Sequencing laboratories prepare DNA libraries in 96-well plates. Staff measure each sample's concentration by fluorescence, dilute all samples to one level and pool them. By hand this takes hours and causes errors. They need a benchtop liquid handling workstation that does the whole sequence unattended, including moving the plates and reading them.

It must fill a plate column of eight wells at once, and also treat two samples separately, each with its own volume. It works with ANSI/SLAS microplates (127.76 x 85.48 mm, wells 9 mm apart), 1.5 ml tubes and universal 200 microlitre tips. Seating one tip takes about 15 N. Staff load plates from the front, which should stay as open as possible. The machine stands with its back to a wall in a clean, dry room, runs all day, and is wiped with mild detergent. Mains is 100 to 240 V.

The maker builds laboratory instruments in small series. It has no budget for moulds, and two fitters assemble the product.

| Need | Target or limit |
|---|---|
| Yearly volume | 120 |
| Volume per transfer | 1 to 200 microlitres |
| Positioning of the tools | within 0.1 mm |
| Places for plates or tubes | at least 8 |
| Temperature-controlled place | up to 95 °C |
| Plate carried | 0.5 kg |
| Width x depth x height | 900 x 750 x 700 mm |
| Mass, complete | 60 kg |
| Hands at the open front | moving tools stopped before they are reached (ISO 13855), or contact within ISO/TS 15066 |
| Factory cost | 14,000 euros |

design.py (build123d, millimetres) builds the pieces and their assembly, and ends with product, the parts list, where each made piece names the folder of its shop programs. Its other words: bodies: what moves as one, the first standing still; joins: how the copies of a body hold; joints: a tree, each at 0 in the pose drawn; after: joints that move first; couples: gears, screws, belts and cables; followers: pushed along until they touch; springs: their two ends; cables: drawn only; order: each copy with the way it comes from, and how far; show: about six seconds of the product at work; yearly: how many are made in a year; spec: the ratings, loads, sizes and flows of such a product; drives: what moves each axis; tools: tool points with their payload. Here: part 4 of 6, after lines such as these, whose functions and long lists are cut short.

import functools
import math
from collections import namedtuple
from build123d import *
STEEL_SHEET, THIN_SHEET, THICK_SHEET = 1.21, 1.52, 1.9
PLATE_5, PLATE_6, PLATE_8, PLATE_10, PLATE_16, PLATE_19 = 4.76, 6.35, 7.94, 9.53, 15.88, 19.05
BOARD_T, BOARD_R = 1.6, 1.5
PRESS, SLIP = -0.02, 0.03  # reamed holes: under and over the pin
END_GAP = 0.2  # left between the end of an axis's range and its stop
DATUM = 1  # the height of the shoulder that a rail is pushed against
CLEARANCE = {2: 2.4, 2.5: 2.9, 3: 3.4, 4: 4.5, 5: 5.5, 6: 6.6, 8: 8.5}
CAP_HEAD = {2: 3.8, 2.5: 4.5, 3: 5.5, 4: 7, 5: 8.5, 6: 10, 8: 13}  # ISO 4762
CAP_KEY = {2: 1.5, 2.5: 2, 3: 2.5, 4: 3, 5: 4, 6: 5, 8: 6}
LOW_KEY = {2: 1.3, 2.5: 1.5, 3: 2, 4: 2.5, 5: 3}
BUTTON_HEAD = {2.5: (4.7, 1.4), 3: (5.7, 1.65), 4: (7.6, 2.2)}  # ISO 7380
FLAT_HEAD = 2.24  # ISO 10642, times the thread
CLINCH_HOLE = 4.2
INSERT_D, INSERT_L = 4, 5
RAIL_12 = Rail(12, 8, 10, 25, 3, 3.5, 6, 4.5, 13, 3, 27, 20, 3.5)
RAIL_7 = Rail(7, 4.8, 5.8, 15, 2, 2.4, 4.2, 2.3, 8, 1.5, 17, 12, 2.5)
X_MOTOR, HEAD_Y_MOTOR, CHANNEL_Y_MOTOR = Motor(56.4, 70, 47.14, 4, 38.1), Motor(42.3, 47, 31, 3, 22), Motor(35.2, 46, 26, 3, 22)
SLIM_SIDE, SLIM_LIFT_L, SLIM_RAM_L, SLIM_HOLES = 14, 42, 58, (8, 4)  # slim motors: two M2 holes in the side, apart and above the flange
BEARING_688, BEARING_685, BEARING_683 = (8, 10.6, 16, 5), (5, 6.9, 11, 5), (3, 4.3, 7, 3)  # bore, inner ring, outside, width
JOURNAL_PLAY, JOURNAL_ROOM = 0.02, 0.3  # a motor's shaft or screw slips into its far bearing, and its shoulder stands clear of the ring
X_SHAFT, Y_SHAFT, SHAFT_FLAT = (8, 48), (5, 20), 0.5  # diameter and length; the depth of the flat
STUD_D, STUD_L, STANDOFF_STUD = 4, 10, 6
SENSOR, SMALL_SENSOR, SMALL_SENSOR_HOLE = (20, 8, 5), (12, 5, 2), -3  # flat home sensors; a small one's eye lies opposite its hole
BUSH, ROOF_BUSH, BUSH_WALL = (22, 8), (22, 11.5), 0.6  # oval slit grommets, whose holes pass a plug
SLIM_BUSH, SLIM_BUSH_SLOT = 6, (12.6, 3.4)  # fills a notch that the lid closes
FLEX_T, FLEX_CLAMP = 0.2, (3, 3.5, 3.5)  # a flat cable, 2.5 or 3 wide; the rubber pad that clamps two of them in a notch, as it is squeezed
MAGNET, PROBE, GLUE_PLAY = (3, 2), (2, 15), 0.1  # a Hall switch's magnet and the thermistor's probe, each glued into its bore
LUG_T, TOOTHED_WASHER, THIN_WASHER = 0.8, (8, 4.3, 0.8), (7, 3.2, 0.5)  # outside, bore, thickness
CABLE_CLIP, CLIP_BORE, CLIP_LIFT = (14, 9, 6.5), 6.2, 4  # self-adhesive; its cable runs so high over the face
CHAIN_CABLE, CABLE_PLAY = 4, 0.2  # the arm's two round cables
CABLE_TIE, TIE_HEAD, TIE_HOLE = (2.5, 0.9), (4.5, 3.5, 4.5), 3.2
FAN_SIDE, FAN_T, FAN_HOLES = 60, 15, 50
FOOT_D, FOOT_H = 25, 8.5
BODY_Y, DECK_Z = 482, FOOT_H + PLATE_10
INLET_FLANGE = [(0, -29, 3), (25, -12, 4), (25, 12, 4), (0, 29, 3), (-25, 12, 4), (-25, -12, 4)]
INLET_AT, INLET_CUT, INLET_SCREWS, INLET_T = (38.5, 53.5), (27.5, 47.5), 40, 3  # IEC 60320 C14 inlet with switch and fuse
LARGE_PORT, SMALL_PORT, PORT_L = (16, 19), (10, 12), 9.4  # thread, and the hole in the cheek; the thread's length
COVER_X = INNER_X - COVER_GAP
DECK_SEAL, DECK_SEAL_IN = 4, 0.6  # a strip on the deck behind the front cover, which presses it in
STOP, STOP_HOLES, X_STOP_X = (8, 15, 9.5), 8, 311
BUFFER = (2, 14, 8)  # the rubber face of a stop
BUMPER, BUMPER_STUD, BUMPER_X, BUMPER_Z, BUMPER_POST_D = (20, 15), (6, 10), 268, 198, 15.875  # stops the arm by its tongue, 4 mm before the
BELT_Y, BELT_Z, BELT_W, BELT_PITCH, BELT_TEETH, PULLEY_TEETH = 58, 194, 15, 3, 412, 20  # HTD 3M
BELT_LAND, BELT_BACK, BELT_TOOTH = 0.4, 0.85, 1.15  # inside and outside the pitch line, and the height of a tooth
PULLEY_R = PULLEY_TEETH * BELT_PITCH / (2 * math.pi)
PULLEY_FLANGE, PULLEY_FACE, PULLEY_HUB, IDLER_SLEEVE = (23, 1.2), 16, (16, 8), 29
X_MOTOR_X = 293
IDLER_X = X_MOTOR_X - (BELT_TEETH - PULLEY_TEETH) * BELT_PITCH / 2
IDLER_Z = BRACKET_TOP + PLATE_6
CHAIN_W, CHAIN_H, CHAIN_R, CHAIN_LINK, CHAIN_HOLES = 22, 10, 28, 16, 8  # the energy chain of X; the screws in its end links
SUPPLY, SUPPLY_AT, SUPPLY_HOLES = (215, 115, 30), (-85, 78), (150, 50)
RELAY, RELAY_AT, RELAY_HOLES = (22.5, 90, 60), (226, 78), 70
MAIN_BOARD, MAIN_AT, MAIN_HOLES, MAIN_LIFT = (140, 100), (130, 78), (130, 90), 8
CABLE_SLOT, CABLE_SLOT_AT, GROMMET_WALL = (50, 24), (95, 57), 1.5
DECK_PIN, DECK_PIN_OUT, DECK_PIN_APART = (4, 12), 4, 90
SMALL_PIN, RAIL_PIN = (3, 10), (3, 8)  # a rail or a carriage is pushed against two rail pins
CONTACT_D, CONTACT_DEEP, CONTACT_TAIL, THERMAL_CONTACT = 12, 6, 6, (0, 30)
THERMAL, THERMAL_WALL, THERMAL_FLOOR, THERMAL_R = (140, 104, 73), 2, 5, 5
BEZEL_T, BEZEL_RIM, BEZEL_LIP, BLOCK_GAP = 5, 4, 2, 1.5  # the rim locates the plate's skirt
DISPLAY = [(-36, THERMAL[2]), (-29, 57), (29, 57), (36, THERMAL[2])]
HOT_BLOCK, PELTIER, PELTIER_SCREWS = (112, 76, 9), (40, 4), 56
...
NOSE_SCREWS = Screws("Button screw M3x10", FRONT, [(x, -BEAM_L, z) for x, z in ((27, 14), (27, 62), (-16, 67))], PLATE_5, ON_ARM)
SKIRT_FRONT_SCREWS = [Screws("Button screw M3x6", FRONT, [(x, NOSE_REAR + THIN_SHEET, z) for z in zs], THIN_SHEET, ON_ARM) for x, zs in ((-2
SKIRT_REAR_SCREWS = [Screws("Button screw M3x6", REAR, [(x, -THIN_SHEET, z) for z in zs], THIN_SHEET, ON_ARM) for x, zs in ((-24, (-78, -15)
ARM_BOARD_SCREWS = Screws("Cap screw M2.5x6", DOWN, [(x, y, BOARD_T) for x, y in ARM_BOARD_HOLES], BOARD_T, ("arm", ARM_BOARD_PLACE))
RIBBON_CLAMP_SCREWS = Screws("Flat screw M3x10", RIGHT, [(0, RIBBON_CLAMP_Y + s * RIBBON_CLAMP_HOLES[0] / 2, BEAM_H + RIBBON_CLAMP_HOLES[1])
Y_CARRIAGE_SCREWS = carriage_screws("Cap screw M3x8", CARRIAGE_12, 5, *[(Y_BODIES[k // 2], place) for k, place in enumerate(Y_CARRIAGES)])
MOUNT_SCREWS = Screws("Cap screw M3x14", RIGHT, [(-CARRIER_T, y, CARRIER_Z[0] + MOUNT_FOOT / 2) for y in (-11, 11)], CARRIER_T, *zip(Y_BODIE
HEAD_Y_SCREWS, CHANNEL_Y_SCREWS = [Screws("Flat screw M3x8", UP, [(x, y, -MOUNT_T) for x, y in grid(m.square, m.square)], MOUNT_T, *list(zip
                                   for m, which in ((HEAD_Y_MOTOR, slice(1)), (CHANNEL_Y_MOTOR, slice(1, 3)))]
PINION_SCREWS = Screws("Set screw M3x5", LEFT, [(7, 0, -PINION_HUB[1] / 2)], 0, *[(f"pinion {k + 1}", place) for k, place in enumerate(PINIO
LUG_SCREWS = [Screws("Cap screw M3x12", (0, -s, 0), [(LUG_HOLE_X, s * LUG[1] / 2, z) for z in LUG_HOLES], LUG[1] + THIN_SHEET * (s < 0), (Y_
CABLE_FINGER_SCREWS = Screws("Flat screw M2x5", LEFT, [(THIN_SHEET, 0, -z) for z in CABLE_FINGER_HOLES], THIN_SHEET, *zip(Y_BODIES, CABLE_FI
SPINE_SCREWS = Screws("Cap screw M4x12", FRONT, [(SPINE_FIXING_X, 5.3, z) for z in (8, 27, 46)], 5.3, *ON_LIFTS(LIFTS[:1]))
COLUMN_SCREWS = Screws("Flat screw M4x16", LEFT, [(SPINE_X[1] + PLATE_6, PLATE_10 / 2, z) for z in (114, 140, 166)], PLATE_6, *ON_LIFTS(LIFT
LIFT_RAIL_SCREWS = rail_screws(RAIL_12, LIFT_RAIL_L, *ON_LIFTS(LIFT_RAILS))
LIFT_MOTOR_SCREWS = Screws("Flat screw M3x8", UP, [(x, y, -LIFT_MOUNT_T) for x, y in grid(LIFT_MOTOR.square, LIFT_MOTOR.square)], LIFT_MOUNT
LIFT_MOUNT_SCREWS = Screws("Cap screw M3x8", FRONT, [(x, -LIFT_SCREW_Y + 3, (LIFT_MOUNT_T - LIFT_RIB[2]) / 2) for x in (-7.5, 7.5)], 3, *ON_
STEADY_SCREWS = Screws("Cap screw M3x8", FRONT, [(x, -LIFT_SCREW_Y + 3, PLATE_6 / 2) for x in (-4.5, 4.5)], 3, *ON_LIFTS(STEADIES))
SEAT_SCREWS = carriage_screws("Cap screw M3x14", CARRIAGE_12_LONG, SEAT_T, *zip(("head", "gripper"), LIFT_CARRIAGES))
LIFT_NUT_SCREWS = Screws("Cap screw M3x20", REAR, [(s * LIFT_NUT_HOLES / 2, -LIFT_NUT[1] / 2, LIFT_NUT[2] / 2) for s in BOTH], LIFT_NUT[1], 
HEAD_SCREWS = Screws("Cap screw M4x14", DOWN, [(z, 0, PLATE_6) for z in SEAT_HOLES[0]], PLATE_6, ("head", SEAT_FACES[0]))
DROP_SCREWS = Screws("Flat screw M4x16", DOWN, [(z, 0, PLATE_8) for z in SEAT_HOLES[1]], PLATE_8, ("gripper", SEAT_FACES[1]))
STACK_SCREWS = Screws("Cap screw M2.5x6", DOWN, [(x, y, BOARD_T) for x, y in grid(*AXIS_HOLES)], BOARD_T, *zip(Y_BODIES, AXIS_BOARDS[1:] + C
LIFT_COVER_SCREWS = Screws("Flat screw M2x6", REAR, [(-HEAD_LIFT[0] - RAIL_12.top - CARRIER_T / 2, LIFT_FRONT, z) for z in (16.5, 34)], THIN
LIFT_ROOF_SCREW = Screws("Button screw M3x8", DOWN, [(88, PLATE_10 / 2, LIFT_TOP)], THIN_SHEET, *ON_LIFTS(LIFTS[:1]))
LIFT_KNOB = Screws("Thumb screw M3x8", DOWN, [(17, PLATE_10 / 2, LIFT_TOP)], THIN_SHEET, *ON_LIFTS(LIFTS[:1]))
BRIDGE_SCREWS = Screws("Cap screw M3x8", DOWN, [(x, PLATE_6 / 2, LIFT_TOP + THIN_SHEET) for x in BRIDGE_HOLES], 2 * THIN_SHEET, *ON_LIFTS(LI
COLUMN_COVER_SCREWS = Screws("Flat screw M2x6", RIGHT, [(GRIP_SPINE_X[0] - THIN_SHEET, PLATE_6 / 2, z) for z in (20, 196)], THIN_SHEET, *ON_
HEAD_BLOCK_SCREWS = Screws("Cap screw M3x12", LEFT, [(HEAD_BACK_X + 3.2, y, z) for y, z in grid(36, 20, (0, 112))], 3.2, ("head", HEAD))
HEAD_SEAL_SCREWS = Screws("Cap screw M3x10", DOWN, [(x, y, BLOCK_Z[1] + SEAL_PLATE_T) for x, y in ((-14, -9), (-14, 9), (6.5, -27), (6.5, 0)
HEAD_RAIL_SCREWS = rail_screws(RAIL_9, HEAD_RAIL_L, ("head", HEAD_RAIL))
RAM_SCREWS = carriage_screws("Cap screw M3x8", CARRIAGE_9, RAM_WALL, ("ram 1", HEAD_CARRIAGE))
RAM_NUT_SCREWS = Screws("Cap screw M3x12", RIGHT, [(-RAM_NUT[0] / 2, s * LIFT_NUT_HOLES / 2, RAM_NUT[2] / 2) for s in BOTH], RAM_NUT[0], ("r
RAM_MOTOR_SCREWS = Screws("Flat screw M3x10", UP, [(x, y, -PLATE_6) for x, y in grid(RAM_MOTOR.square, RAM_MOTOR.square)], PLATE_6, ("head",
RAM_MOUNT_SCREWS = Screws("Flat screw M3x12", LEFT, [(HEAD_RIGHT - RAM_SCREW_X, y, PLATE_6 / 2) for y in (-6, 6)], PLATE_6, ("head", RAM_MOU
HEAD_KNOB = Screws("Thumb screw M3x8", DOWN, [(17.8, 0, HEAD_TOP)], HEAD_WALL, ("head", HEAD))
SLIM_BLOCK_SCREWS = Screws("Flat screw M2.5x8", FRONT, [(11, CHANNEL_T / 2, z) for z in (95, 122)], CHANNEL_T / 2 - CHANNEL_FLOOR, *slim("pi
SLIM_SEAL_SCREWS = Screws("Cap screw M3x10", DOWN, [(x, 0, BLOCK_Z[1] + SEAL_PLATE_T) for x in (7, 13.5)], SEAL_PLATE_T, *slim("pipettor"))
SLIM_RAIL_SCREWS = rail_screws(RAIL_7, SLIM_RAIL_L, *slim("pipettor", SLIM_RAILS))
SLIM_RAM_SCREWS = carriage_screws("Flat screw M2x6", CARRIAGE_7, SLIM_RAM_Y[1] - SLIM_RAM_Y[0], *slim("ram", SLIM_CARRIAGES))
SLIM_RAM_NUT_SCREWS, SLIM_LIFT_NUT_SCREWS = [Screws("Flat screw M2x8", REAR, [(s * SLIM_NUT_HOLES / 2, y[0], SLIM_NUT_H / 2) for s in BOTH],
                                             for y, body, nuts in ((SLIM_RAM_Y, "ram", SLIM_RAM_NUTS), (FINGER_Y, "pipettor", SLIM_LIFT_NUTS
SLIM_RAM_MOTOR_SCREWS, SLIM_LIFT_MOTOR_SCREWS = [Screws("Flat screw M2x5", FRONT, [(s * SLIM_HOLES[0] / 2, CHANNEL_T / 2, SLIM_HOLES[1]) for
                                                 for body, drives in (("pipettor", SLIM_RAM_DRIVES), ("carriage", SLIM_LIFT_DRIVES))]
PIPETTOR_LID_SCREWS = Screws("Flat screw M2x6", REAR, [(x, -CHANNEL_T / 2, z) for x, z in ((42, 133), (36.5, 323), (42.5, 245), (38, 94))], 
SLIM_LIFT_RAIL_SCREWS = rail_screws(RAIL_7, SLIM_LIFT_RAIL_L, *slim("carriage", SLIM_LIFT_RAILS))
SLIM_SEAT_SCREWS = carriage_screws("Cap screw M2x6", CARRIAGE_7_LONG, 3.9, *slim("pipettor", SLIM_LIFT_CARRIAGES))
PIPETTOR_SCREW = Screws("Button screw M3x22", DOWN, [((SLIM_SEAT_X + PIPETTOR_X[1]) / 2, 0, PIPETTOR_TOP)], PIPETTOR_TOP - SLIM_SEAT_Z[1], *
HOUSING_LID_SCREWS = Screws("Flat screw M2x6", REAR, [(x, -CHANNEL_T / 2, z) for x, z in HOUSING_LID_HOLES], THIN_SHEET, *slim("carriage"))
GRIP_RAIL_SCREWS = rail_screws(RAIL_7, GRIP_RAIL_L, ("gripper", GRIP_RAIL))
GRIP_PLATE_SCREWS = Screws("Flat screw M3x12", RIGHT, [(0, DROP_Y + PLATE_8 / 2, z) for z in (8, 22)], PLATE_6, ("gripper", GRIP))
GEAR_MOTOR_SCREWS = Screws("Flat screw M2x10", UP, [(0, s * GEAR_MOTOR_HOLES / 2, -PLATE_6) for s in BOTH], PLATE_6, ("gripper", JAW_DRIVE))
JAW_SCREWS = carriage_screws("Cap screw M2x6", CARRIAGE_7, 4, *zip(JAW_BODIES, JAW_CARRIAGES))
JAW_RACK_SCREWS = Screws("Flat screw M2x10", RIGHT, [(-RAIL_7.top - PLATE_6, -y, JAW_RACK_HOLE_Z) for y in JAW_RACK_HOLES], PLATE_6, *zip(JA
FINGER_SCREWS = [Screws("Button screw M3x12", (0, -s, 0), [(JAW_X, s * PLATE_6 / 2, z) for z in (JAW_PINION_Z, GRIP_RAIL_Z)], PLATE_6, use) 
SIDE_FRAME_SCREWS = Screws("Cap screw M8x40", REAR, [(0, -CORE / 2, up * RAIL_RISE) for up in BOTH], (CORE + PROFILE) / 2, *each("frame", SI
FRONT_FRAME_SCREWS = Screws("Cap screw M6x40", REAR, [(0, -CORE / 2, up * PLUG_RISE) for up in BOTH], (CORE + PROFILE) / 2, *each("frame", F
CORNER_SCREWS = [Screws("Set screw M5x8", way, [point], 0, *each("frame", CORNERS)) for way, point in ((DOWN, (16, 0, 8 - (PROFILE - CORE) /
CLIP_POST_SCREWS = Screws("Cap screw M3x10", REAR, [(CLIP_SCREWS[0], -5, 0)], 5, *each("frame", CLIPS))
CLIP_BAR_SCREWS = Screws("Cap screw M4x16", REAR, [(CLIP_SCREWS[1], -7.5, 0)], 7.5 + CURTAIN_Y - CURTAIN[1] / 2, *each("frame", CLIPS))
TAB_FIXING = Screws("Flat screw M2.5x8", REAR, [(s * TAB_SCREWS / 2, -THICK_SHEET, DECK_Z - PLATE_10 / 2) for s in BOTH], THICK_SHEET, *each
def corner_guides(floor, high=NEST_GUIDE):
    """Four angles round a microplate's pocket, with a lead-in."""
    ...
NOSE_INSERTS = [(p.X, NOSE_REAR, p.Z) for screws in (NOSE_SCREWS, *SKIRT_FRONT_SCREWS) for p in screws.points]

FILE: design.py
def pipettor_outline(left):
    right, corner = PIPETTOR_X[1], 6 + PIPETTOR_X[0] - left
    top_left = [(left + corner, PIPETTOR_TOP), (left, PIPETTOR_TOP - corner)]
    return [(left, BLOCK_Z[0]), (right, BLOCK_Z[0]), (right, SLIM_SEAT_Z[0] - 0.3), (SLIM_SEAT_X, SLIM_SEAT_Z[0] - 0.3), (SLIM_SEAT_X, SLIM_SEAT_Z[1]), (right, SLIM_SEAT_Z[1]), (right, PIPETTOR_TOP), *top_left]


def make_pipettor_frame():
    (left, right), rear, rail_low, rib_low = PIPETTOR_X, CHANNEL_T / 2, SLIM_RAIL_AT[1] - SLIM_RAIL_L / 2, FLEX_LOOP_Z - 3
    with BuildPart() as frame:
        with BuildSketch(front(rear)):
            outline(pipettor_outline(left))
        extrude(amount=rear - LID_Y)
        with BuildSketch(level(BLOCK_Z[0])):  # the nose edge is bevelled
            for y, s, size in ((rear, -1, PIPETTOR_BEVEL), (LID_Y, 1, PIPETTOR_BEVEL - THIN_SHEET)):
                outline([(left, y), (left + size, y), (left, y + s * size)])
        extrude(amount=PIPETTOR_TOP, mode=CUT)
        with BuildSketch(front(CHANNEL_FLOOR)):
            outline([(PIPETTOR_WALL, BLOCK_Z[0]), (SLIM_BLOCK_RIGHT + 0.3, BLOCK_Z[0]), (SLIM_BLOCK_RIGHT + 0.3, 146, 3), (39.8, 146, 3), (39.8, 259, 3), (33, 259, 2),
                     (33, PIPETTOR_TOP - 5, 3), (PIPETTOR_WALL, PIPETTOR_TOP - 5, 6)])
        extrude(amount=CHANNEL_T, mode=CUT)
        with BuildSketch(front(LANE_Y - 0.5)):  # the rib on which the flat cables roll passes in front of the lift's rail
            outline([(right - 1, rib_low - 4), (right, rib_low - 4), (right, rib_low, 3), (LANE_X[0], rib_low, 2), (LANE_X[0], FLEX_Z[0], FLEX_LIP), (right - 1, FLEX_Z[0])])
        extrude(amount=LANE_Y - 0.5 - LID_Y)
        with BuildSketch(front(LANE_Y)):  # their notch
            span(SLIM_RAIL_AT[0], right, FLEX_Z[0], FLEX_Z[0] + FLEX_NOTCH)
        extrude(amount=LANE_Y - LID_Y, mode=CUT)
        with BuildSketch(front(CHANNEL_FLOOR)):  # seat of the ram's rail
            span(SLIM_RAIL_AT[0] - 4, SLIM_RAIL_AT[0] + 5, rail_low - 1, rail_low + SLIM_RAIL_L + 1)
        extrude(amount=CHANNEL_FLOOR - SLIM_RAIL_Y)
        with BuildSketch(front(SLIM_RAIL_Y)):  # its shoulder lines the piston up with the seal
            span(SLIM_RAIL_AT[0] + RAIL_7.wide / 2, SLIM_RAIL_AT[0] + 5, rail_low - 1, rail_low + SLIM_RAIL_L + 1)
        extrude(amount=DATUM)
        SLIM_RAIL_SCREWS.tap(CHANNELS[0], rear - SLIM_RAIL_Y)
        SMALL_HOME_SCREWS.tap(CHANNELS[0], rear - CHANNEL_FLOOR, (2,))
        for screws in (SLIM_BLOCK_SCREWS, SLIM_RAM_MOTOR_SCREWS):
            screws.clear(CHANNELS[0])
        PIPETTOR_SCREW.clear()
        PIPETTOR_LID_SCREWS.tap()
        ream([(SLIM_SEAT_X, 0, z) for z in SLIM_SEAT_DOWELS], LEFT, SMALL_PIN[0] + SLIP, SLIM_SEAT_X - 33)
    return frame.part


def make_pipettor_lid():
    with BuildPart() as lid:
        with BuildSketch(front(LID_Y)):
            outline(pipettor_outline(PIPETTOR_X[0] + PIPETTOR_BEVEL - 1))
        extrude(amount=THIN_SHEET)
        PIPETTOR_LID_SCREWS.clear()
    return lid.part


def make_slim_seat():
    with BuildPart() as seat:
        with BuildSketch(front(CHANNEL_T / 2)):
            span(SLIM_SEAT_X, PIPETTOR_X[1], *SLIM_SEAT_Z)
        extrude(amount=CHANNEL_T)
        with BuildSketch(front(FINGER_Y[1])):  # a finger passes the rail to the nut
            low, top, tip = SLIM_SEAT_Z[0], SLIM_SEAT_Z[0] + SLIM_NUT_H - 0.3, SLIM_WELL[1] - 0.3
            outline([(SLIM_SEAT_X, low), (tip, low, 1), (tip, top, 1), (PIPETTOR_X[1], top, 3.3), (PIPETTOR_X[1], top + 5), (SLIM_SEAT_X, top + 5)])
        extrude(amount=FINGER_Y[1] - FINGER_Y[0])
        SLIM_SEAT_SCREWS.clear(CHANNELS[0], PIPETTOR_X[1] - SLIM_SEAT_X - SLIM_SEAT_SCREWS.grip)
        SLIM_LIFT_NUT_SCREWS.clear(CHANNELS[0])
        drill([SEAT_MAGNET], FRONT, MAGNET[0] + GLUE_PLAY, MAGNET[1])
        PIPETTOR_SCREW.tap()
        ream([(SLIM_SEAT_X, 0, z) for z in SLIM_SEAT_DOWELS], RIGHT, SMALL_PIN[0] + PRESS, PIPETTOR_X[1] - SLIM_SEAT_X)
    return seat.part


def housing_outline():
    (left, right), (low, top), ((leg, knee), (step, under)) = HOUSING_X, HOUSING_Z, HOUSING_STEPS
    return [(left, low), (leg, low), (leg, knee, 3), (step, knee), (step, under, 3), (right, under, 1), (right, top, 1), (left, top)]


SLIM_Y_WAY = 128
HOUSING_WAYS = [at((HOUSING_STEPS[1][0], (LID_Y + CHANNEL_FLOOR) / 2, FINGER_LEVELS[2] - CHANNEL_Z), RIGHT),  # where the bus and the Y motor's cable leave a channel's housing
                at((SLIM_Y_WAY, (LID_Y + CHANNEL_FLOOR) / 2, HOUSING_STEPS[1][1]), DOWN, REAR)]
LUG_X = LUG_HOLE_X - RAIL_12.top - NOZZLE_X


def make_channel_housing():
    (left, right), (low, top), ((leg, knee), (step, under)), wall, rear = HOUSING_X, HOUSING_Z, HOUSING_STEPS, HOUSING_WALL, CHANNEL_T / 2
    (well_left, well_right), ledge, notch_top = SLIM_WELL, SLIM_SEAT_Z[0] - Z_STROKE - 1, FLEX_Z[1] + FLEX_NOTCH
    switch_low, switch_top = [SEAT_SWITCH[2] + s * (SMALL_SENSOR[0] / 2 + 0.2) for s in BOTH]
    with BuildPart() as housing:
        with BuildSketch(front(rear)):
            outline(housing_outline())
        extrude(amount=rear - LID_Y)
        with BuildSketch(front(CHANNEL_FLOOR)):  # the screw's well, whose ledge stops the nut, and the board's room
            outline([(SLIM_LIFT_X - 3.5, low + 5, 3), (SLIM_LIFT_X + 3.5, low + 5, 3), (SLIM_LIFT_X + 3.5, ledge, 1), (well_right, ledge, 3), (well_right, 296, 2), (leg - 1, 296, 2),
                     (leg - 1, knee + 8, 3), (step - wall, knee + 8, 3), (step - wall, under + wall, 5), (right - 9, under + wall, 3), (right - 9, under + 9, 2), (right - wall, under + 9, 3),
                     (right - wall, top - 9, 3), (right - 9, top - 9, 2), (right - 9, top - wall, 3), (well_left, top - wall, 3), (well_left, ledge, 3), (SLIM_LIFT_X - 3.5, ledge, 1)])
            with Locations(*grid(*AXIS_HOLES, SLIM_BOARD_AT)):
                Circle(3, mode=CUT)
        extrude(amount=CHANNEL_T, mode=CUT)
        with BuildSketch(*[Plane(way) for way in HOUSING_WAYS]):
            Rectangle(CHANNEL_FLOOR - LID_Y, SLIM_BUSH)
        extrude(amount=-wall, mode=CUT)
        with BuildSketch(front(SLIM_BOARD_Y)), Locations(*grid(*AXIS_HOLES, SLIM_BOARD_AT)):
            Circle(3.5)
        extrude(amount=CHANNEL_T, mode=CUT)
        with BuildSketch(front(LANE_Y)):  # the lane of the seat's finger and the flat cables, their notch, and the way of the switch's lead
            outline([(left, LANE_LOW), (LANE_X[1], LANE_LOW, 11), (LANE_X[1], FLEX_Z[1], FLEX_LIP), (leg, FLEX_Z[1]), (leg, notch_top), (SLIM_LIFT_X, notch_top),
                     (SLIM_LIFT_X, SWITCH_WAY[1]), (*SWITCH_WAY, 2), (SWITCH_WAY[0], switch_top), (left, switch_top)])
        extrude(amount=CHANNEL_T, mode=CUT)
        with BuildSketch(front(SWITCH_FLOOR)):  # the switch's seat
            span(left, well_left, switch_low, switch_top)
        extrude(amount=CHANNEL_T, mode=CUT)
        ream([(SLIM_LIFT_X, 0, low)], UP, BEARING_683[2] + PRESS / 2, BEARING_683[3])
        drill([(SLIM_LIFT_X, 0, low)], UP, 5.8, 8)
        SLIM_LIFT_RAIL_SCREWS.tap(CHANNELS[0], well_left - left)
        SLIM_LIFT_MOTOR_SCREWS.clear(CHANNELS[0])
        STACK_SCREWS.tap(CHANNELS[0], rear - SLIM_BOARD_Y, (1,))
        LUG_SCREWS[0].tap(CHANNELS[0], rear - LID_Y)
        HOUSING_LID_SCREWS.tap()
        ream([(LUG_X, rear, z - CHANNEL_Z) for z in LUG_DOWELS], FRONT, SMALL_PIN[0] + SLIP, rear - LID_Y)
        SMALL_HOME_SCREWS.tap(CHANNELS[0], uses=(4,))
        tap([(step, 0, z - CHANNEL_Z) for z in {z - down for z in FINGER_LEVELS[1:] for down in CABLE_FINGER_HOLES}], LEFT, CABLE_FINGER_SCREWS.d, 2 * wall)
    return housing.part


def make_housing_lid():
    with BuildPart() as lid:
        with BuildSketch(front(LID_Y)):
            outline(housing_outline())
            with Locations(*[(LUG_X, z - CHANNEL_Z) for z in LUG_HOLES + LUG_DOWELS]):
                Circle(CLEARANCE[3] / 2, mode=CUT)
        extrude(amount=THIN_SHEET)
        HOUSING_LID_SCREWS.clear()
    return lid.part


# ================================================================ gripper


def make_drop_bar():
    top, (under, over) = GRIP_LIFT[2] + SEAT_TOPS[1] + 2 - GRIP_AT[2], DROP_CRANK
    with BuildPart() as bar:
        with BuildSketch(front(DROP_Y + PLATE_8)):
            outline([(PLATE_6, DROP_FOOT[0]), (DROP_LEG, DROP_FOOT[0], 3), (DROP_LEG, under, 4), (DROP_X[1], under, 6), (DROP_X[1], top, 3), (DROP_X[0], top, 3), (DROP_X[0], over, 7),
                     (PLATE_6 + 1, over, 8), (PLATE_6 + 1, DROP_FOOT[1] + 4), (PLATE_6, DROP_FOOT[1])])
        extrude(amount=PLATE_8)
        DROP_SCREWS.clear(GRIP)
        ream([(GRIP_LIFT[0] - SEAT_HOLE_Y - GRIP_AT[0], DROP_Y, GRIP_LIFT[2] + SEAT_DOWEL - GRIP_AT[2])], REAR, DECK_PIN[0] + SLIP, PLATE_8)
        GRIP_PLATE_SCREWS.tap()
    return bar.part


def make_gripper_plate():
    with BuildPart() as plate:
        with BuildSketch(side(0)):
            span(-GRIP_PLATE[0] / 2, GRIP_PLATE[0] / 2, 0, GRIP_PLATE[1], 1.5)
        extrude(amount=PLATE_6)
        GRIP_RAIL_SCREWS.tap(GRIP, PLATE_6)
        SMALL_HOME_SCREWS.tap(GRIP, PLATE_6, (1,))
        GRIP_PLATE_SCREWS.clear()
        GEAR_MOTOR_SCREWS.clear(GRIP)
        drill([(0, y, JAW_PINION_Z) for y in (0, JAW_LEAD_Y)], RIGHT, 5.1, PLATE_6)
        ream([(0, *p) for p in JAW_PINS], RIGHT, JAW_PIN[0] + PRESS, PLATE_6, lead=0.2)
    return plate.part


def make_jaw():
    with BuildPart() as jaw:  # has holes for an upper and a lower rack
        with BuildSketch(side(-RAIL_7.top - PLATE_6)):
            span(-JAW_W / 2, JAW_W / 2, 1, GRIP_PLATE[1] + 1, 1)
        extrude(amount=PLATE_6)
        JAW_SCREWS.clear(JAW_PLACES[0], PLATE_6 - JAW_SCREWS.grip)
        for k in range(2):
            JAW_RACK_SCREWS.clear(JAW_PLACES[k], uses=(k,))
            FINGER_SCREWS[k].tap(JAW_PLACES[k], JAW_W)
    return jaw.part


JAW_RACK_SHIFT = 3 * math.pi * JAW_MODULE  # the toothed length lies toward the rack's free end


def make_jaw_rack():
    tips, back, end = JAW_RACK_Z - JAW_MODULE, JAW_RACK_Z - JAW_MODULE + PLATE_6, JAW_RACK_L - JAW_OUT
    with BuildPart() as rack:
        with BuildSketch(side(-RAIL_7.top)):
            outline([(-JAW_OUT, tips), *[(u + JAW_RACK_SHIFT, v + JAW_RACK_Z) for u, v in rack_gaps(JAW_MODULE, JAW_RACK_GAPS, 0)], (end, tips), (end, back), (-JAW_OUT, back)])
        extrude(amount=PLATE_6)
        JAW_RACK_SCREWS.tap(through=PLATE_6)
    return rack.part


JAW_BORE = GEAR_MOTOR_SHAFT[0] + SLIP

def make_jaw_pinion():
    with BuildPart() as pinion:
        with BuildSketch():
            involute(JAW_MODULE, JAW_PINION_TEETH, JAW_BACKLASH)
        extrude(amount=JAW_PINION_W)
        with BuildSketch():  # keyed by the flat of the motor's shaft
            Circle(JAW_BORE / 2)
            span(JAW_BORE / 2 - SHAFT_FLAT, JAW_BORE, -JAW_BORE, JAW_BORE, mode=CUT)
        extrude(amount=JAW_PINION_W, mode=CUT)
    return pinion.part


def make_finger():
    with BuildPart() as finger:
        with BuildSketch(front(0)):
            outline(FINGER)
        extrude(amount=PLATE_6 / 2, both=True)
        FINGER_SCREWS[0].clear()
    return finger.part


# ================================================================ guard


def profile_section():
    """The guard's profile, slotted toward +x and +y: its outline and its hollows."""
    edge, lip, room, floor = PROFILE / 2, PROFILE / 2 - SLOT_LIP, SLOT_ROOM / 2, CORE / 2
    open_room, hollow = [[(wall, -room), (room + 1.4, -room), (floor, 1.4 - floor), (floor, floor - 1.4), (room + 1.4, room), (wall, room)] for wall in (lip, edge - CLOSED_WALL)]
    slot = [(edge, -SLOT_W / 2), (lip, -SLOT_W / 2), *open_room, (lip, SLOT_W / 2), (edge, SLOT_W / 2)]
    outside = [(edge, -edge, 2), *slot, (edge, edge, 2), *[(-v, u) for u, v in slot], (-edge, edge, 2), (-edge, -edge, 2)]
    return outside, [[(-u, v) for u, v in hollow], [(v, -u) for u, v in hollow]], [((0, 0), CORE_BORE), *[(p, 3.3) for p in grid(23.2, 23.2)]]


def profile(length):
    outside, hollows, bores = profile_section()
    with BuildPart() as bar:
        with BuildSketch():
            outline(outside)
            for hollow in hollows:
                outline(hollow, CUT)
            for centre, d in bores:
                with Locations(centre):
                    Circle(d / 2, mode=CUT)
        extrude(amount=length / 2, both=True)
    return bar.part


def guard_post(screws):
    bar = profile(POST_H)
    with BuildPart() as post:  # the screws pass the closed face and bear on the core
        add(bar)
        drill([(0, -PROFILE / 2, p.Z) for p in screws.points], REAR, PLUG_HOLE, (PROFILE - CORE) / 2)
        screws.clear()
    return post.part


def make_rear_post():
    return guard_post(SIDE_FRAME_SCREWS)


def make_side_post():
    bar = guard_post(SIDE_FRAME_SCREWS)
    with BuildPart() as post:
        add(bar)
        FRONT_FRAME_SCREWS.tap(SIDE_POSTS[0], (PROFILE + CORE) / 2)
    return post.part


def make_front_post():
    bar = guard_post(FRONT_FRAME_SCREWS)
    with BuildPart() as post:
        add(bar)
        CLIP_POST_SCREWS.tap(FRONT_POSTS[0], CLOSED_WALL, (0, 1))
    return post.part


def guard_rail(length, tapped, studs, way):
    bar = profile(length)
    with BuildPart() as rail:
        add(bar)
        for s in BOTH * tapped:
            tap([(0, 0, s * length / 2)], (0, 0, -s), 8, 22)
        if studs:  # holes for the studs of the locating tab
            drill([Vector(0, 0, z) - Vector(way) * PROFILE / 2 for z in studs], way, CLEARANCE[STUD_D], CLOSED_WALL)
    return rail.part


def make_top_side_rail():
    return guard_rail(SIDE_RAIL_L, True, [], REAR)


def make_low_side_rail():
    return guard_rail(SIDE_RAIL_L, True, sorted({s * (TAB_Y - SIDE_MID + t * TAB_STUDS / 2) for s in BOTH for t in BOTH}), REAR)


def make_top_front_rail():
    return guard_rail(FRONT_RAIL_L, False, [], REAR)


def make_low_front_rail():
    return guard_rail(FRONT_RAIL_L, False, [s * TAB_STUDS / 2 for s in BOTH], REAR)


PANE_HALF = (SIDE_RAIL_L / 2 + PANE_IN, RAIL_RISE - PROFILE / 2 + PANE_IN)


def make_pane():
    (wide, high), (near, far), top = PANE_HALF, [y - SIDE_MID for y in NOTCH_Y], NOTCH_TOP - GUARD_MID
    with BuildPart() as pane:
        with BuildSketch(side(0)):
            outline([(-wide, -high), (near, -high), (near, top, 8), (far, top, 8), (far, -high), (wide, -high), (wide, high), (-wide, high)])
        extrude(amount=PANE_T / 2, both=True)
    return pane.part


def locating_tab(k):
    reach = -TAB_STUD_POINTS[k][0][1] + TAB_PAST
    with BuildPart() as tab:
        with BuildSketch(side(0)):
            folded([(-reach, 0), (0, 0), (0, DECK_Z)], THICK_SHEET)
        extrude(amount=TAB_L / 2, both=True)
        fillet(tab.edges().filter_by(Axis.Y).group_by(Axis.Z)[-1], TAB_R)
        TAB_FIXING.clear()
        drill(TAB_STUD_POINTS[k], UP, STUD_D, THICK_SHEET)
    return tab.part


def make_side_tab():
    return locating_tab(0)


def make_front_tab():
    return locating_tab(2)


# ================================================================ boards


def bare_board(size, holes, d):
    with BuildPart() as board:
        with BuildSketch():
            RectangleRounded(*size, BOARD_R)
            with Locations(*holes):
                Circle(d / 2, mode=CUT)
        extrude(amount=BOARD_T)
    return board.part


def make_main_board():
    return bare_board(MAIN_BOARD, grid(*MAIN_HOLES), 3.2)


def make_arm_board():
    return bare_board(ARM_BOARD, ARM_BOARD_HOLES, 2.7)


def make_axis_board():
    return bare_board(AXIS_BOARD, grid(*AXIS_HOLES), 2.7)


def make_channel_board():
    return bare_board(AXIS_BOARD, grid(*AXIS_HOLES), 2.7)


# ================================================================ bought parts


def hexagon_socket(key, top, deep):
    with BuildSketch(level(top)) as socket:
        RegularPolygon(key / 2, 6, major_radius=False)
    return extrude(socket.sketch, amount=-deep, mode=Mode.PRIVATE)


@functools.cache
def make_screw(name):
    """Cap: ISO 4762, Flat: ISO 10642, Button: ISO 7380, Set: ISO 4026."""
    pattern = next(s for s in Screws.every if s.name == name)
    kind, d, long = pattern.kind, pattern.d, pattern.length
    r, tip = d / 2, 0.12 * d
    if kind == "Cap":
        head, key = [(r, 0), (CAP_HEAD[d] / 2, 0), (CAP_HEAD[d] / 2, 0.9 * d), (CAP_HEAD[d] / 2 - 0.1 * d, d), (0, d)], CAP_KEY[d]
    elif kind == "Flat":
        head, key = [(r, r - FLAT_HEAD * r), (FLAT_HEAD * r, 0), (0, 0)], LOW_KEY[d]
    elif kind == "Button":
        wide, high = BUTTON_HEAD[d]
        head, key = [(r, 0), (wide / 2, 0), (wide / 2, 0.15 * high), (0.4 * wide, 0.65 * high), (0.27 * wide, high), (0, high)], LOW_KEY[d]
    elif kind == "Thumb":
        head, key = [(r, 0), (3, 0), (3, 3), (5, 3), (5, 6.5), (4.5, 7), (0, 7)], 0
    else:
        head, key = [(r, 0), (0, 0)], r
    with BuildPart() as screw:
        add(turned([(0, -long), (r - tip, -long), (r, tip - long), *head]))
        if key:
            add(hexagon_socket(key, head[-1][1], 0.45 * d), mode=CUT)
    return screw.part


def ring(outside, inside, low, top):
    with BuildPart() as part:
        with BuildSketch(level(low)):
            Circle(outside / 2)
            if inside:
                Circle(inside / 2, mode=CUT)
        extrude(amount=top - low)
    return part.part


def stepped(*corners):
    with BuildPart() as part:
        add(turned(corners))
    return part.part


def make_dowel(d, long):
    return stepped((0, 0), (0.4 * d, 0), (d / 2, 0.1 * d), (d / 2, long - 0.1 * d), (0.4 * d, long), (0, long))


def make_clinch_nut():
    return stepped((1.5, -0.9), (CLINCH_HOLE / 2, -0.9), (CLINCH_HOLE / 2, 0), (3.15, 0), (3.15, 1.5), (1.5, 1.5))


def make_clinch_standoff():
    return ring(CLINCH_HOLE, 3, 0, MAIN_LIFT)


def make_stud():
    return stepped((0, 0), (STUD_D / 2, 0), (STUD_D / 2, STUD_L - 0.5), (STUD_D / 2 - 0.5, STUD_L), (0, STUD_L))


def make_lock_nut():
    """ISO 10511 M4."""
    with BuildPart() as nut:
        with BuildSketch():
            RegularPolygon(3.5, 6, major_radius=False)
        extrude(amount=3.2)
        add(turned([(0, 3.2), (3.3, 3.2), (2.8, 5), (0, 5)]))
        drill([(0, 0, 0)], UP, STUD_D, 5)
    return nut.part


def make_buffer():
    with BuildPart() as buffer:
        with Locations((-(STOP[0] + BUFFER[0]) / 2, 0, STOP[2] / 2)):
            Box(*BUFFER)
    return buffer.part


def make_bumper():
    (d, high), (stud, long) = BUMPER, BUMPER_STUD
    return stepped((0, -long), (stud / 2 - 0.5, -long), (stud / 2, 0.5 - long), (stud / 2, 0), (d / 2, 0), (d / 2, high, 1.5), (0, high))


def make_deck_seal():
    with BuildPart() as strip:
        with BuildSketch(side(0)):
            span(STEEL_SHEET - DECK_SEAL_IN, STEEL_SHEET - DECK_SEAL_IN + DECK_SEAL, 0, DECK_SEAL)
        extrude(amount=COVER_X - 2 * STEEL_SHEET, both=True)
    return strip.part


def make_chain_end():
    with BuildPart() as link:
        Box(CHAIN_LINK, CHAIN_W, CHAIN_H, align=ON_FLOOR)
        with Locations((0, 0, CHAIN_SCREWS.grip)):
            Box(CHAIN_LINK, CHAIN_W - 6, CHAIN_H, align=ON_FLOOR, mode=CUT)
        CHAIN_SCREWS.clear()
    return link.part


def make_washer(size):
    return ring(size[0], size[1], 0, size[2])


def make_toothed_washer():
    washer = make_washer(TOOTHED_WASHER)
    with BuildPart() as toothed:  # its teeth bite through the coat
        add(washer)
        with PolarLocations(TOOTHED_WASHER[0] / 2, 8):
            Box(1.8, 1, TOOTHED_WASHER[2], align=ON_FLOOR, mode=CUT)
    return toothed.part


def make_grommet():
    with BuildPart() as grommet:
        with BuildSketch():
            SlotOverall(*CABLE_SLOT)
            SlotOverall(*[size - 2 * GROMMET_WALL for size in CABLE_SLOT], mode=CUT)
        extrude(amount=-PLATE_10)
    return grommet.part


def make_cable_clip():
    with BuildPart() as clip:
        Box(*CABLE_CLIP, align=ON_FLOOR)
        drill([(-CABLE_CLIP[0] / 2, 0, CLIP_LIFT)], RIGHT, CLIP_BORE, CABLE_CLIP[0])
    return clip.part

def make_cable_tie():
    """Round a sheet and the two cables on it."""
    (wide, thick), half, high, r = CABLE_TIE, CABLES_APART, CABLE_OFF + CHAIN_CABLE / 2 + CABLE_PLAY, CHAIN_CABLE / 2
    with BuildPart() as tie:
        with BuildSketch():
            for by, mode in ((thick, Mode.ADD), (0, CUT)):
                outline([(-half - by, -by, by), (half + by, -by, by), (half + by, high + by, r + by), (-half - by, high + by, r + by)], mode)
        extrude(amount=wide / 2, both=True)
        Box(*TIE_HEAD, align=(Align.CENTER, Align.MAX, Align.CENTER))
    return tie.part


def make_bundle_clip():
    """Clamps three flat cables, one on the other, onto the beam's top."""
    long, high = RIBBON_CLAMP
    with BuildPart() as clip:
        with BuildSketch(front(RIBBON_CLAMP_Y)):
            span(FIN[0], PLATE_19 - 0.2, BEAM_H, BEAM_H + high)
            span(RIBBON_X - RIBBON_W / 2 - 0.2, RIBBON_X + RIBBON_W / 2 + 0.2, BEAM_H, BEAM_H + 3 * (RIBBON_T + 0.1), mode=CUT)
        extrude(amount=long / 2, both=True)
        drill(*RIBBON_CLAMP_SCREWS.seen(None, (), RIBBON_CLAMP_SCREWS.grip), RIBBON_CLAMP_SCREWS.d, 8)
    return clip.part


def make_insert():
    return ring(INSERT_D, 3, -INSERT_L, 0)


def make_bush(size, long):
    with BuildPart() as bush:
        with BuildSketch():
            SlotOverall(*size)
            SlotOverall(*[outside - 2 * BUSH_WALL for outside in size], mode=CUT)
        extrude(amount=-long)
    return bush.part


def make_slim_bush():
    with BuildPart() as bush:
        with BuildSketch():
            Rectangle(CHANNEL_FLOOR - LID_Y, SLIM_BUSH)
            Rectangle(*SLIM_BUSH_SLOT, mode=CUT)
        extrude(amount=-HOUSING_WALL)
    return bush.part


def make_flex_clamp():
    with BuildPart() as pad:
        Box(*FLEX_CLAMP, align=ON_FLOOR)
    return pad.part


def make_lead_bush():
    return ring(*LEAD_BUSH[:2], 0, LEAD_BUSH[2])


def make_o_ring(bore):
    with BuildPart() as seal:
        Torus(bore / 2 + 0.5, 0.5)
    return seal.part


def make_inner_ring(bearing):
    return ring(bearing[1], bearing[0], 0, bearing[3])


def make_outer_ring(bearing):
    return ring(bearing[2], bearing[1] + 0.2, 0, bearing[3])


def make_standoff(long):
    with BuildPart() as post:
        with BuildSketch():
            RegularPolygon(2.5, 6, major_radius=False)
        extrude(amount=long)
        add(ring(2.5, 0, -STANDOFF_STUD, 0))
        drill([(0, 0, long)], DOWN, 2.5, STANDOFF_STUD - 0.5)
    return post.part


def make_ejector_rod():
    (d, long), (wide, high) = ROD_THREAD, ROD_HEAD
    with BuildPart() as rod:
        add(turned([(0, -long), (d / 2 - 0.5, -long), (d / 2, 0.5 - long), (d / 2, 0), (ROD_D / 2, 0), (ROD_D / 2, ROD_L), (wide / 2, ROD_L), (wide / 2, ROD_L + high), (0, ROD_L + high)]))
        add(hexagon_socket(2.5, ROD_L + high, 2), mode=CUT)
    return rod.part


def make_foot():
    seat = FOOT_SCREWS.grip
    return stepped((2.15, 0), (FOOT_D / 2, 0), (FOOT_D / 2 - 1.5, -FOOT_H, 1), (4.5, -FOOT_H), (4.5, -seat), (2.15, -seat))


def rail_section(rail, play):
    wide, waist, high = rail.wide / 2 + play, rail.waist / 2 + play, rail.high
    half = [(wide, -play), (wide, 0.45 * high), (waist, 0.58 * high), (waist, 0.68 * high), (wide, 0.8 * high), (wide, high + play)]
    return [*half, *[(-u, v) for u, v in half[::-1]]]


def make_rail(rail, length):
    with BuildPart() as bar:
        with BuildSketch(side(0)):
            outline(rail_section(rail, 0))
        extrude(amount=length / 2, both=True)
        sink_holes([(x, 0, rail.high) for x in rail_holes(rail, length)], DOWN, [(rail.head, 0), (rail.head, rail.sink), (rail.hole, rail.sink), (rail.hole, rail.high)])
    return bar.part


def carriage_threads(carriage):
    rail = carriage.rail
    return [thread(rail.screw, (x, y, rail.top), (x, y, rail.top - rail.deep)) for x, y in grid(carriage.along, rail.across)]


def make_carriage(carriage):
    rail = carriage.rail
    with BuildPart() as block:
        with BuildSketch(side(0)):
            span(-rail.carriage / 2, rail.carriage / 2, rail.gap, rail.top)
        extrude(amount=carriage.block / 2, both=True)
        with BuildSketch(side(0)):  # end caps and wipers
            span(0.4 - rail.carriage / 2, rail.carriage / 2 - 0.4, rail.gap, rail.top - 0.5)
        extrude(amount=carriage.long / 2, both=True)
        with BuildSketch(side(0)):
            outline(rail_section(rail, 0.1))
        extrude(amount=carriage.long / 2, both=True, mode=CUT)
        drill([(*p, rail.top) for p in grid(carriage.along, rail.across)], DOWN, rail.screw, rail.deep)
    return block.part


ROTOR_IN = 8  # how far a shaft is drawn into its motor


def shaft_room(d, below):
    add(turned([(0, -below), (d / 2 + 0.1, -below), (d / 2 + 0.1, 2), (d / 2 + 1.1, 2), (d / 2 + 1.1, ROTOR_IN + 0.1), (0, ROTOR_IN + 0.1)]), mode=CUT)


def rotor(d):
    """The corners of a shaft from the flange inward, with the collar that its bearings hold."""
    return [(d / 2, 2.1), (d / 2 + 1, 2.1), (d / 2 + 1, ROTOR_IN), (0, ROTOR_IN)]


def motor_threads(motor):
    return [thread(motor.screw, (*p, 0), (*p, 4.5)) for p in grid(motor.square, motor.square)]


def make_stepper(motor, shaft):
    """The flange on z = 0 and the shaft toward -z; the rear cap holds the encoder."""
    holes, boss = grid(motor.square, motor.square), 1.6
    with BuildPart() as case:
        for low, top, corner in ((0, 8, 0.09), (8, motor.long - 12, 0.14), (motor.long - 12, motor.long, 0.09)):
            with BuildSketch(level(low)) as plan:
                Rectangle(motor.side, motor.side)
                chamfer(plan.vertices(), corner * motor.side * (0.3 if motor is X_MOTOR else 1))
            extrude(amount=top - low)
        add(ring(motor.pilot, 0, -boss, 0))
        if motor is X_MOTOR:  # through holes, and room for the heads behind the flange
            with BuildSketch(level(X_MOTOR_SCREWS.grip)), Locations(*grid(motor.side, motor.side)):
                RectangleRounded(19, 19, 4.5)
            extrude(amount=motor.long, mode=CUT)
            X_MOTOR_SCREWS.clear()
        else:
            drill([(*p, 0) for p in holes], UP, motor.screw, 4.5)
        shaft_room(shaft, boss)
    return case.part


def make_motor_shaft(d, long, journal=0):
    """With a flat; it ends in a round slip-fit journal if it has an outer bearing."""
    end = (d - JOURNAL_PLAY * bool(journal)) / 2
    with BuildPart() as shaft:
        add(turned([(0, -long), (end - 0.3, -long), (end, 0.3 - long), *[(end, journal - long), (d / 2, journal + 0.5 - long)] * bool(journal), *rotor(d)]))
        with BuildSketch(level(2 * journal - long)):
            span(d / 2 - SHAFT_FLAT, d, -d, d)
        extrude(amount=long - 2 * journal - 5, mode=CUT)
    return shaft.part


def make_lead_screw(d, long, bearing=None):
    """It ends in a slip-fit journal if it has a lower bearing; the thread is drawn plain at its major diameter."""
    end = [(0, -long), (d / 2 - 0.5, -long), (d / 2, 0.5 - long)]
    if bearing:
        bore, shoulder, wide = bearing[0] - JOURNAL_PLAY, bearing[1], bearing[3] + JOURNAL_ROOM
        end = [(0, -long), (bore / 2 - 0.3, -long), (bore / 2, 0.3 - long), (bore / 2, wide - long), (shoulder / 2 - 0.2, wide - long), (shoulder / 2 - 0.2, wide + 0.5 - long), (d / 2, wide + 1 - long)]
    return stepped(*end, *rotor(d))


def make_block_nut(size, d, screws, place):
    """An acetal block with a sprung half that takes up the backlash."""
    with BuildPart() as nut:
        Box(*size, align=ON_FLOOR)
        drill([(0, 0, 0)], UP, d + 0.1, size[2])
        if screws.kind == "Cap":
            screws.clear(place)
        else:
            drill(*screws.seen(place, (0,), screws.grip), screws.d, size[1])
    return nut.part


def make_slim_motor(long, d, screws):
    with BuildPart() as case:
        with BuildSketch() as plan:
            Rectangle(SLIM_SIDE, SLIM_SIDE)
            chamfer(plan.vertices(), 1)
        extrude(amount=long)
        drill(*screws.seen(None, (), screws.grip), screws.d, 3.6)
        shaft_room(d, 0)
    return case.part


def make_gear_motor():
    """The worm's case on the pinion's axis, and the motor beside it."""
    wide, long = GEAR_MOTOR
    with BuildPart() as case:
        with BuildSketch():
            span(-wide / 2, WORM_OFFSET + wide / 2, -wide / 2, wide / 2, 2)
        extrude(amount=wide)
        with BuildSketch(front(wide / 2 + long)), Locations((WORM_OFFSET, wide / 2)):
            RectangleRounded(wide, wide, 2.5)
        extrude(amount=long + 2)
        add(ring(5, 0, -1, 0))
        drill(*GEAR_MOTOR_SCREWS.seen(None, (), GEAR_MOTOR_SCREWS.grip), 2, 4.5)
        shaft_room(GEAR_MOTOR_SHAFT[0], 1)
    return case.part


def pulley(bore):
    """HTD 3M, 20 teeth, for a 15 mm belt."""
    (flange, thick), tips = PULLEY_FLANGE, PULLEY_R - BELT_LAND
    with BuildPart() as wheel:
        with BuildSketch():
            Circle(tips)
            with PolarLocations(tips - 0.3, PULLEY_TEETH, 90):
                Circle(1.15, mode=CUT)
        extrude(amount=PULLEY_FACE / 2, both=True)
        add(ring(flange, 0, PULLEY_FACE / 2, PULLEY_FACE / 2 + thick))
        add(ring(flange, 0, -PULLEY_FACE / 2 - thick, -PULLEY_FACE / 2))
        drill([(0, 0, -PULLEY_FACE)], UP, bore, 2 * PULLEY_FACE)
    return wheel.part


def make_drive_pulley():
    wheel, top, bore = pulley(X_SHAFT[0] + SLIP), -PULLEY_FACE / 2 - PULLEY_FLANGE[1], X_SHAFT[0] + SLIP
    with BuildPart() as driver:
        add(wheel)
        add(ring(PULLEY_HUB[0], bore, top - PULLEY_HUB[1], top))
        drill(PULLEY_SCREW.points, LEFT, PULLEY_SCREW.d, PULLEY_HUB[0] / 2)
    return driver.part


def make_idler_pulley():
    return pulley(8.1)


def make_idler_sleeve():
    low, face = IDLER_Z - BELT_Z, PULLEY_FACE / 2 + PULLEY_FLANGE[1] + 0.3
    return stepped((2.6, low), (7, low), (7, -face), (4, -face), (4, face), (5.5, face), (5.5, low + IDLER_SLEEVE), (2.6, low + IDLER_SLEEVE))


BELT_TOOTH_FORM = [(-0.95, 0), (-0.5, BELT_TOOTH), (0.5, BELT_TOOTH), (0.95, 0)]


def make_belt():
    """Round the drive pulley at the origin and the idler to its left."""
    run, turn = X_MOTOR_X - IDLER_X, math.pi * PULLEY_R

    def point(along, inward):
        half, along = divmod(along, run + turn)
        r, angle = PULLEY_R - BELT_LAND - inward, min(along / PULLEY_R, math.pi)
        x, y = r * math.sin(angle) - max(along - turn, 0), r * math.cos(angle)
        return (-run - x, -y) if half % 2 else (x, y)

    back = (Pos(-run / 2, 0) * SlotCenterToCenter(run, 2 * (PULLEY_R + BELT_BACK))).wire()
    teeth = Wire.make_polygon([point(k * BELT_PITCH + u, v) for k in range(BELT_TEETH) for u, v in BELT_TOOTH_FORM])
    with BuildPart() as belt:
        extrude(Pos(0, 0, -BELT_W / 2) * Face(back, [teeth]), amount=BELT_W, dir=UP, clean=False)
    return belt.part


def make_belt_clamp():
    thick = CLAMP_SCREWS.points[0].Z
    with BuildPart() as clamp:
        with BuildSketch(level(-BELT_LAND - BELT_BACK)):
            RectangleRounded(TONGUE_W - BELT_PITCH, 30, 2)
        extrude(amount=CLAMP_SCREWS.grip)
        with BuildSketch(front(0)):
            teeth = [(k * BELT_PITCH + u, v) for k in range(-4, 5) for u, v in BELT_TOOTH_FORM]
            outline([(teeth[0][0], -thick), *teeth, (teeth[-1][0], -thick)])
        extrude(amount=BELT_W / 2 + 0.3, both=True, mode=CUT)
        CLAMP_SCREWS.clear()
    return clamp.part


INLET_DEEP, INLET_TABS = 28, (-8, 0, 8)


def make_inlet():
    with BuildPart() as inlet:
        with BuildSketch():
            outline(INLET_FLANGE)
        extrude(amount=INLET_T)
        with BuildSketch():
            RectangleRounded(INLET_CUT[0] - 0.4, INLET_CUT[1] - 0.4, 2)
        extrude(amount=-INLET_DEEP)
        with BuildSketch(level(INLET_T)):  # the IEC 60320 C14 well, with its three pins
            outline([(-12, -20, 2), (12, -20, 2), (12, -8.5), (7.5, -4), (-7.5, -4), (-12, -8.5)])
            with Locations((-7, -14), (7, -14), (0, -10)):
                Rectangle(2, 4, mode=CUT)
        extrude(amount=-15, mode=CUT)
        with BuildSketch(level(INLET_T)):  # fuse drawer and rocker
            span(-11, 11, -2, 5, 1)
            span(-9, 9, 8, 19, 1)
        extrude(amount=0.8)
        INLET_FIXING.clear()
    return inlet.part


def make_socket(d, hole):
    """Screws into the upright and lies flush in the cheek."""
    flange, well = hole / 2 - 0.2, d / 2 - 1.3
    return stepped((0, -PORT_L), (d / 2, -PORT_L), (d / 2, 0), (flange, 0), (flange, THIN_SHEET), (well, THIN_SHEET), (well, -6), (well - 2, -6), (well - 2, -2), (0, -2))


def make_power_supply():
    long, wide, high = SUPPLY
    with BuildPart() as case:
        Box(*SUPPLY, align=ON_FLOOR)
        with BuildSketch(level(high)):  # the step for the terminals, and the fan's grille
            span(long / 2 - 17, long / 2, -wide / 2, wide / 2)
        extrude(amount=-14, mode=CUT)
        with BuildSketch(level(high)), Locations((-50, 0)), GridLocations(7, 0, 8, 1):
            SlotOverall(54, 4, rotation=90)
        extrude(amount=-3, mode=CUT)
        with Locations((long / 2 - 9, 0, high - 14)), GridLocations(0, 9.5, 1, 9):
            Box(12, 8, 8, align=ON_FLOOR)
        drill([(*p, 0) for p in grid(*SUPPLY_HOLES)], UP, 4, 4.5)
    return case.part


def make_safety_relay():
    with BuildPart() as relay:
        Box(*RELAY, align=ON_FLOOR)
        with Locations(*[(0, s * RELAY[1] / 2, RELAY[2] - 16) for s in BOTH]):  # the steps for the terminals
            Box(RELAY[0], 28, 16, align=ON_FLOOR, mode=CUT)
        drill([(0, s * RELAY_HOLES / 2, 0) for s in BOTH], UP, 4, 4.5)
    return relay.part


def make_fan():
    with BuildPart() as fan:
        with BuildSketch():
            RectangleRounded(FAN_SIDE, FAN_SIDE, 4)
            Circle(FAN_SIDE / 2 - 1.5, mode=CUT)
        extrude(amount=FAN_T)
        with BuildSketch(), PolarLocations(FAN_SIDE / 4, 3):  # struts
            Rectangle(FAN_SIDE / 2 - 1.5, 3)
        extrude(amount=2.4)
        Cylinder(14.5, FAN_T - 1, align=ON_FLOOR)
        with Locations(*[Rot(0, 0, 360 * k / 7) * Pos(20, 0, 8.5) * Rot(35, 0, 0) for k in range(7)]):  # blades
            Box(14, 13, 1)
        FAN_SCREWS.clear()
    return fan.part


def make_earth_lug():
    with BuildPart() as lug:
        with BuildSketch():
            Circle(4.25)
            span(-12, 0, -2, 2)
            Circle(2.15, mode=CUT)
        extrude(amount=LUG_T)
        with BuildSketch(side(-8)), Locations((0, 2.3)):
            Circle(2.2)
        extrude(amount=-10)
    return lug.part


def make_home_sensor():
    with BuildPart() as sensor:
        Box(*SENSOR, align=ON_FLOOR)
        HOME_SCREWS.clear(sink=SENSOR[2])
    return sensor.part


def make_small_sensor():
    with BuildPart() as sensor:
        Box(*SMALL_SENSOR, align=ON_FLOOR)
        SMALL_HOME_SCREWS.clear()
    return sensor.part


def make_hall_switch():
    return make_small_sensor()


def make_home_magnet():
    return ring(MAGNET[0], 0, 0, MAGNET[1])


def make_thermistor():
    return ring(PROBE[0], 0, 0, PROBE[1])


def make_pressure_sensor():
    with BuildPart() as sensor:
        Box(PRESSURE_BODY[0], *PRESSURE_BODY, align=ON_FLOOR)
        r, barb = PORT[0] / 2 - 0.05, PORT[0] / 2 + 0.04
        add(turned([(0.5, 0), (r, 0), (r, -0.7), (barb, -0.7), (barb, -1.1), (r - 0.1, -PORT[1]), (0.5, -PORT[1])]))
    return sensor.part


def make_deck_contact():
    tail, end = CONTACT_TAIL / 2, -PLATE_10 - 2
    return stepped((0, end), (tail, end), (tail, -CONTACT_DEEP), (CONTACT_D / 2, -CONTACT_DEEP), (CONTACT_D / 2, 0), (0, 0))


def make_module_contact():
    return stepped((0, 0), (4, 0), (4, 0.5), (CONTACT_D / 2, 0.5), (CONTACT_D / 2, THERMAL_FLOOR), (3, THERMAL_FLOOR), (3, THERMAL_FLOOR + 2), (0, THERMAL_FLOOR + 2))


def make_heat_sink():
    with BuildPart() as sink:
        Box(*SINK, align=ON_FLOOR)
        with BuildSketch():
            with GridLocations(6, 0, 18, 1):
                Rectangle(1.5, SINK[1])
            with Locations(*grid(FAN_HOLES, FAN_HOLES)):
                Rectangle(7, 7)
            with Locations(*[(p.X, p.Y) for p in HOT_BLOCK_SCREWS.points]):
                Rectangle(10, 9, mode=CUT)
        extrude(amount=-SINK_FINS)
        drill(*FAN_SCREWS.seen(SINK_PLACE, (1,), FAN_T), 3, 7)
        HOT_BLOCK_SCREWS.clear()
        SINK_SCREWS.clear()
    return sink.part


def make_peltier():
    with BuildPart() as element:
        Box(PELTIER[0], *PELTIER, align=ON_FLOOR)
    return element.part


def make_block_seal():
    with BuildPart() as bead:
        with BuildSketch(level(THERMAL[2] - BEZEL_LIP)):
            RectangleRounded(HOT_BLOCK[0] + 2 * BLOCK_GAP, HOT_BLOCK[1] + 2 * BLOCK_GAP, 3 + BLOCK_GAP)
            RectangleRounded(*HOT_BLOCK[:2], 3, mode=CUT)
        extrude(amount=BEZEL_LIP + BEZEL_T - BEZEL_RIM)
    return bead.part


def make_display():
    near = -THERMAL[1] / 2
    with BuildPart() as display:
        with BuildSketch(front(near + THERMAL_WALL)):
            outline(DISPLAY)
        extrude(amount=THERMAL_WALL)
        with BuildSketch(front(near + THERMAL_WALL)):  # the controller behind the glass
            span(-26, 26, DISPLAY[1][1] + 1, THERMAL[2] - 3)
        extrude(amount=-9)
    return display.part


RUNNER_WAY, KEEL_Z = (RUNNER_X[0] - DRAWER_STROKE, RUNNER_X[1]), STAGE_Z[0] + 2


def drawer_runner(wide, low, ends=RUNNER_X, play=0):
    """The flange by which a stage of the drawer runs in the one under it."""
    with BuildPart() as flange:
        with BuildSketch(level(low - play)):
            span(ends[0] - 2 * play, ends[1] + 2 * play, -wide / 2 - RUNNER_W - play, wide / 2 + RUNNER_W + play)
        extrude(amount=2.5 + 2 * play)
    return flange.part


def drawer_groove(wide, low):
    return drawer_runner(wide, low, RUNNER_WAY, END_GAP / 2)


def make_detector():
    """A closed dark box round the drawer's tunnel."""
    (near, far), floor, left, end = DETECTOR_Y, THICK_SHEET, -READER_W / 2, DRAWER_END + 0.4
    with BuildPart() as detector:
        with BuildSketch(side(0)):
            outline([(near, floor, 3), (far, floor), (far, DETECTOR_H, 3), (near, DETECTOR_H, 3)])
        extrude(amount=READER_W / 2, both=True)
        with BuildSketch(side(left)):
            span(BAY_Y - TUNNEL_W / 2, BAY_Y + TUNNEL_W / 2, STAGE_Z[1], TUNNEL_Z[1])
            span(BAY_Y - STAGE_W / 2 - 0.1, BAY_Y + STAGE_W / 2 + 0.1, STAGE_Z[0] - 0.1, STAGE_Z[1])
        extrude(amount=end - left, mode=CUT)
        with Locations((0, BAY_Y, 0)):
            add(drawer_groove(STAGE_W, STAGE_Z[0]), mode=CUT)
        drill([(*READER_PINS[0], floor)], UP, DECK_PIN[0] + 1, DECK_PIN_OUT)
        for hole in DETECTOR_THREADS:
            drill([hole["from"]], Vector(hole["to"]) - Vector(hole["from"]), hole["d"], 7)
    return detector.part


def make_drawer_stage():
    (low, top), left = STAGE_Z, -READER_W / 2
    with BuildPart() as stage:
        with BuildSketch(level(low)):
            span(left, DRAWER_END, -STAGE_W / 2, STAGE_W / 2)
        extrude(amount=top - low)
        add(drawer_runner(STAGE_W, low))
        with BuildSketch(level(KEEL_Z)):
            span(RUNNER_WAY[0] - END_GAP, RUNNER_WAY[1] + END_GAP, -KEEL_W / 2 - 0.1, KEEL_W / 2 + 0.1)
        extrude(amount=top - KEEL_Z, mode=CUT)
        add(drawer_groove(KEEL_W, KEEL_Z), mode=CUT)
    return stage.part


def make_drawer():
    floor = BAY_Z - DRAWER_FLOOR
    guides = Pos(BAY_X, 0, 0) * corner_guides(BAY_Z, DRAWER_GUIDE)
    with BuildPart() as drawer:  # takes an ANSI/SLAS 1 microplate, and leaves its long sides free for the gripper
        add(guides)
        with BuildSketch(level(floor)):
            span(DOOR_X, DRAWER_END, -DRAWER_W / 2, DRAWER_W / 2)
        extrude(amount=DRAWER_FLOOR + DRAWER_GUIDE, mode=Mode.INTERSECT)
        with BuildSketch(level(floor)):
            span(DOOR_X, DRAWER_END, -DRAWER_W / 2, DRAWER_W / 2)
        extrude(amount=DRAWER_FLOOR)
        with BuildSketch(level(KEEL_Z)):
            span(*RUNNER_X, -KEEL_W / 2, KEEL_W / 2)
        extrude(amount=floor - KEEL_Z)
        add(drawer_runner(KEEL_W, KEEL_Z))
        drill(*DOOR_SCREWS.seen(None, (), DOOR_SCREWS.grip), DOOR_SCREWS.d, 6)
    return drawer.part


DETECTOR_THREADS = [*[hole for screws in (DETECTOR_FIXING, CHASSIS_SCREWS, *HOOD_FIXING) for hole in screws.threads(7)], *[hole for screws in READER_SCREWS for hole in screws.threads(7)[len(READER_TIES):]]]


def make_pad():
    return ring(PAD[0], 0, 0, PAD[1])
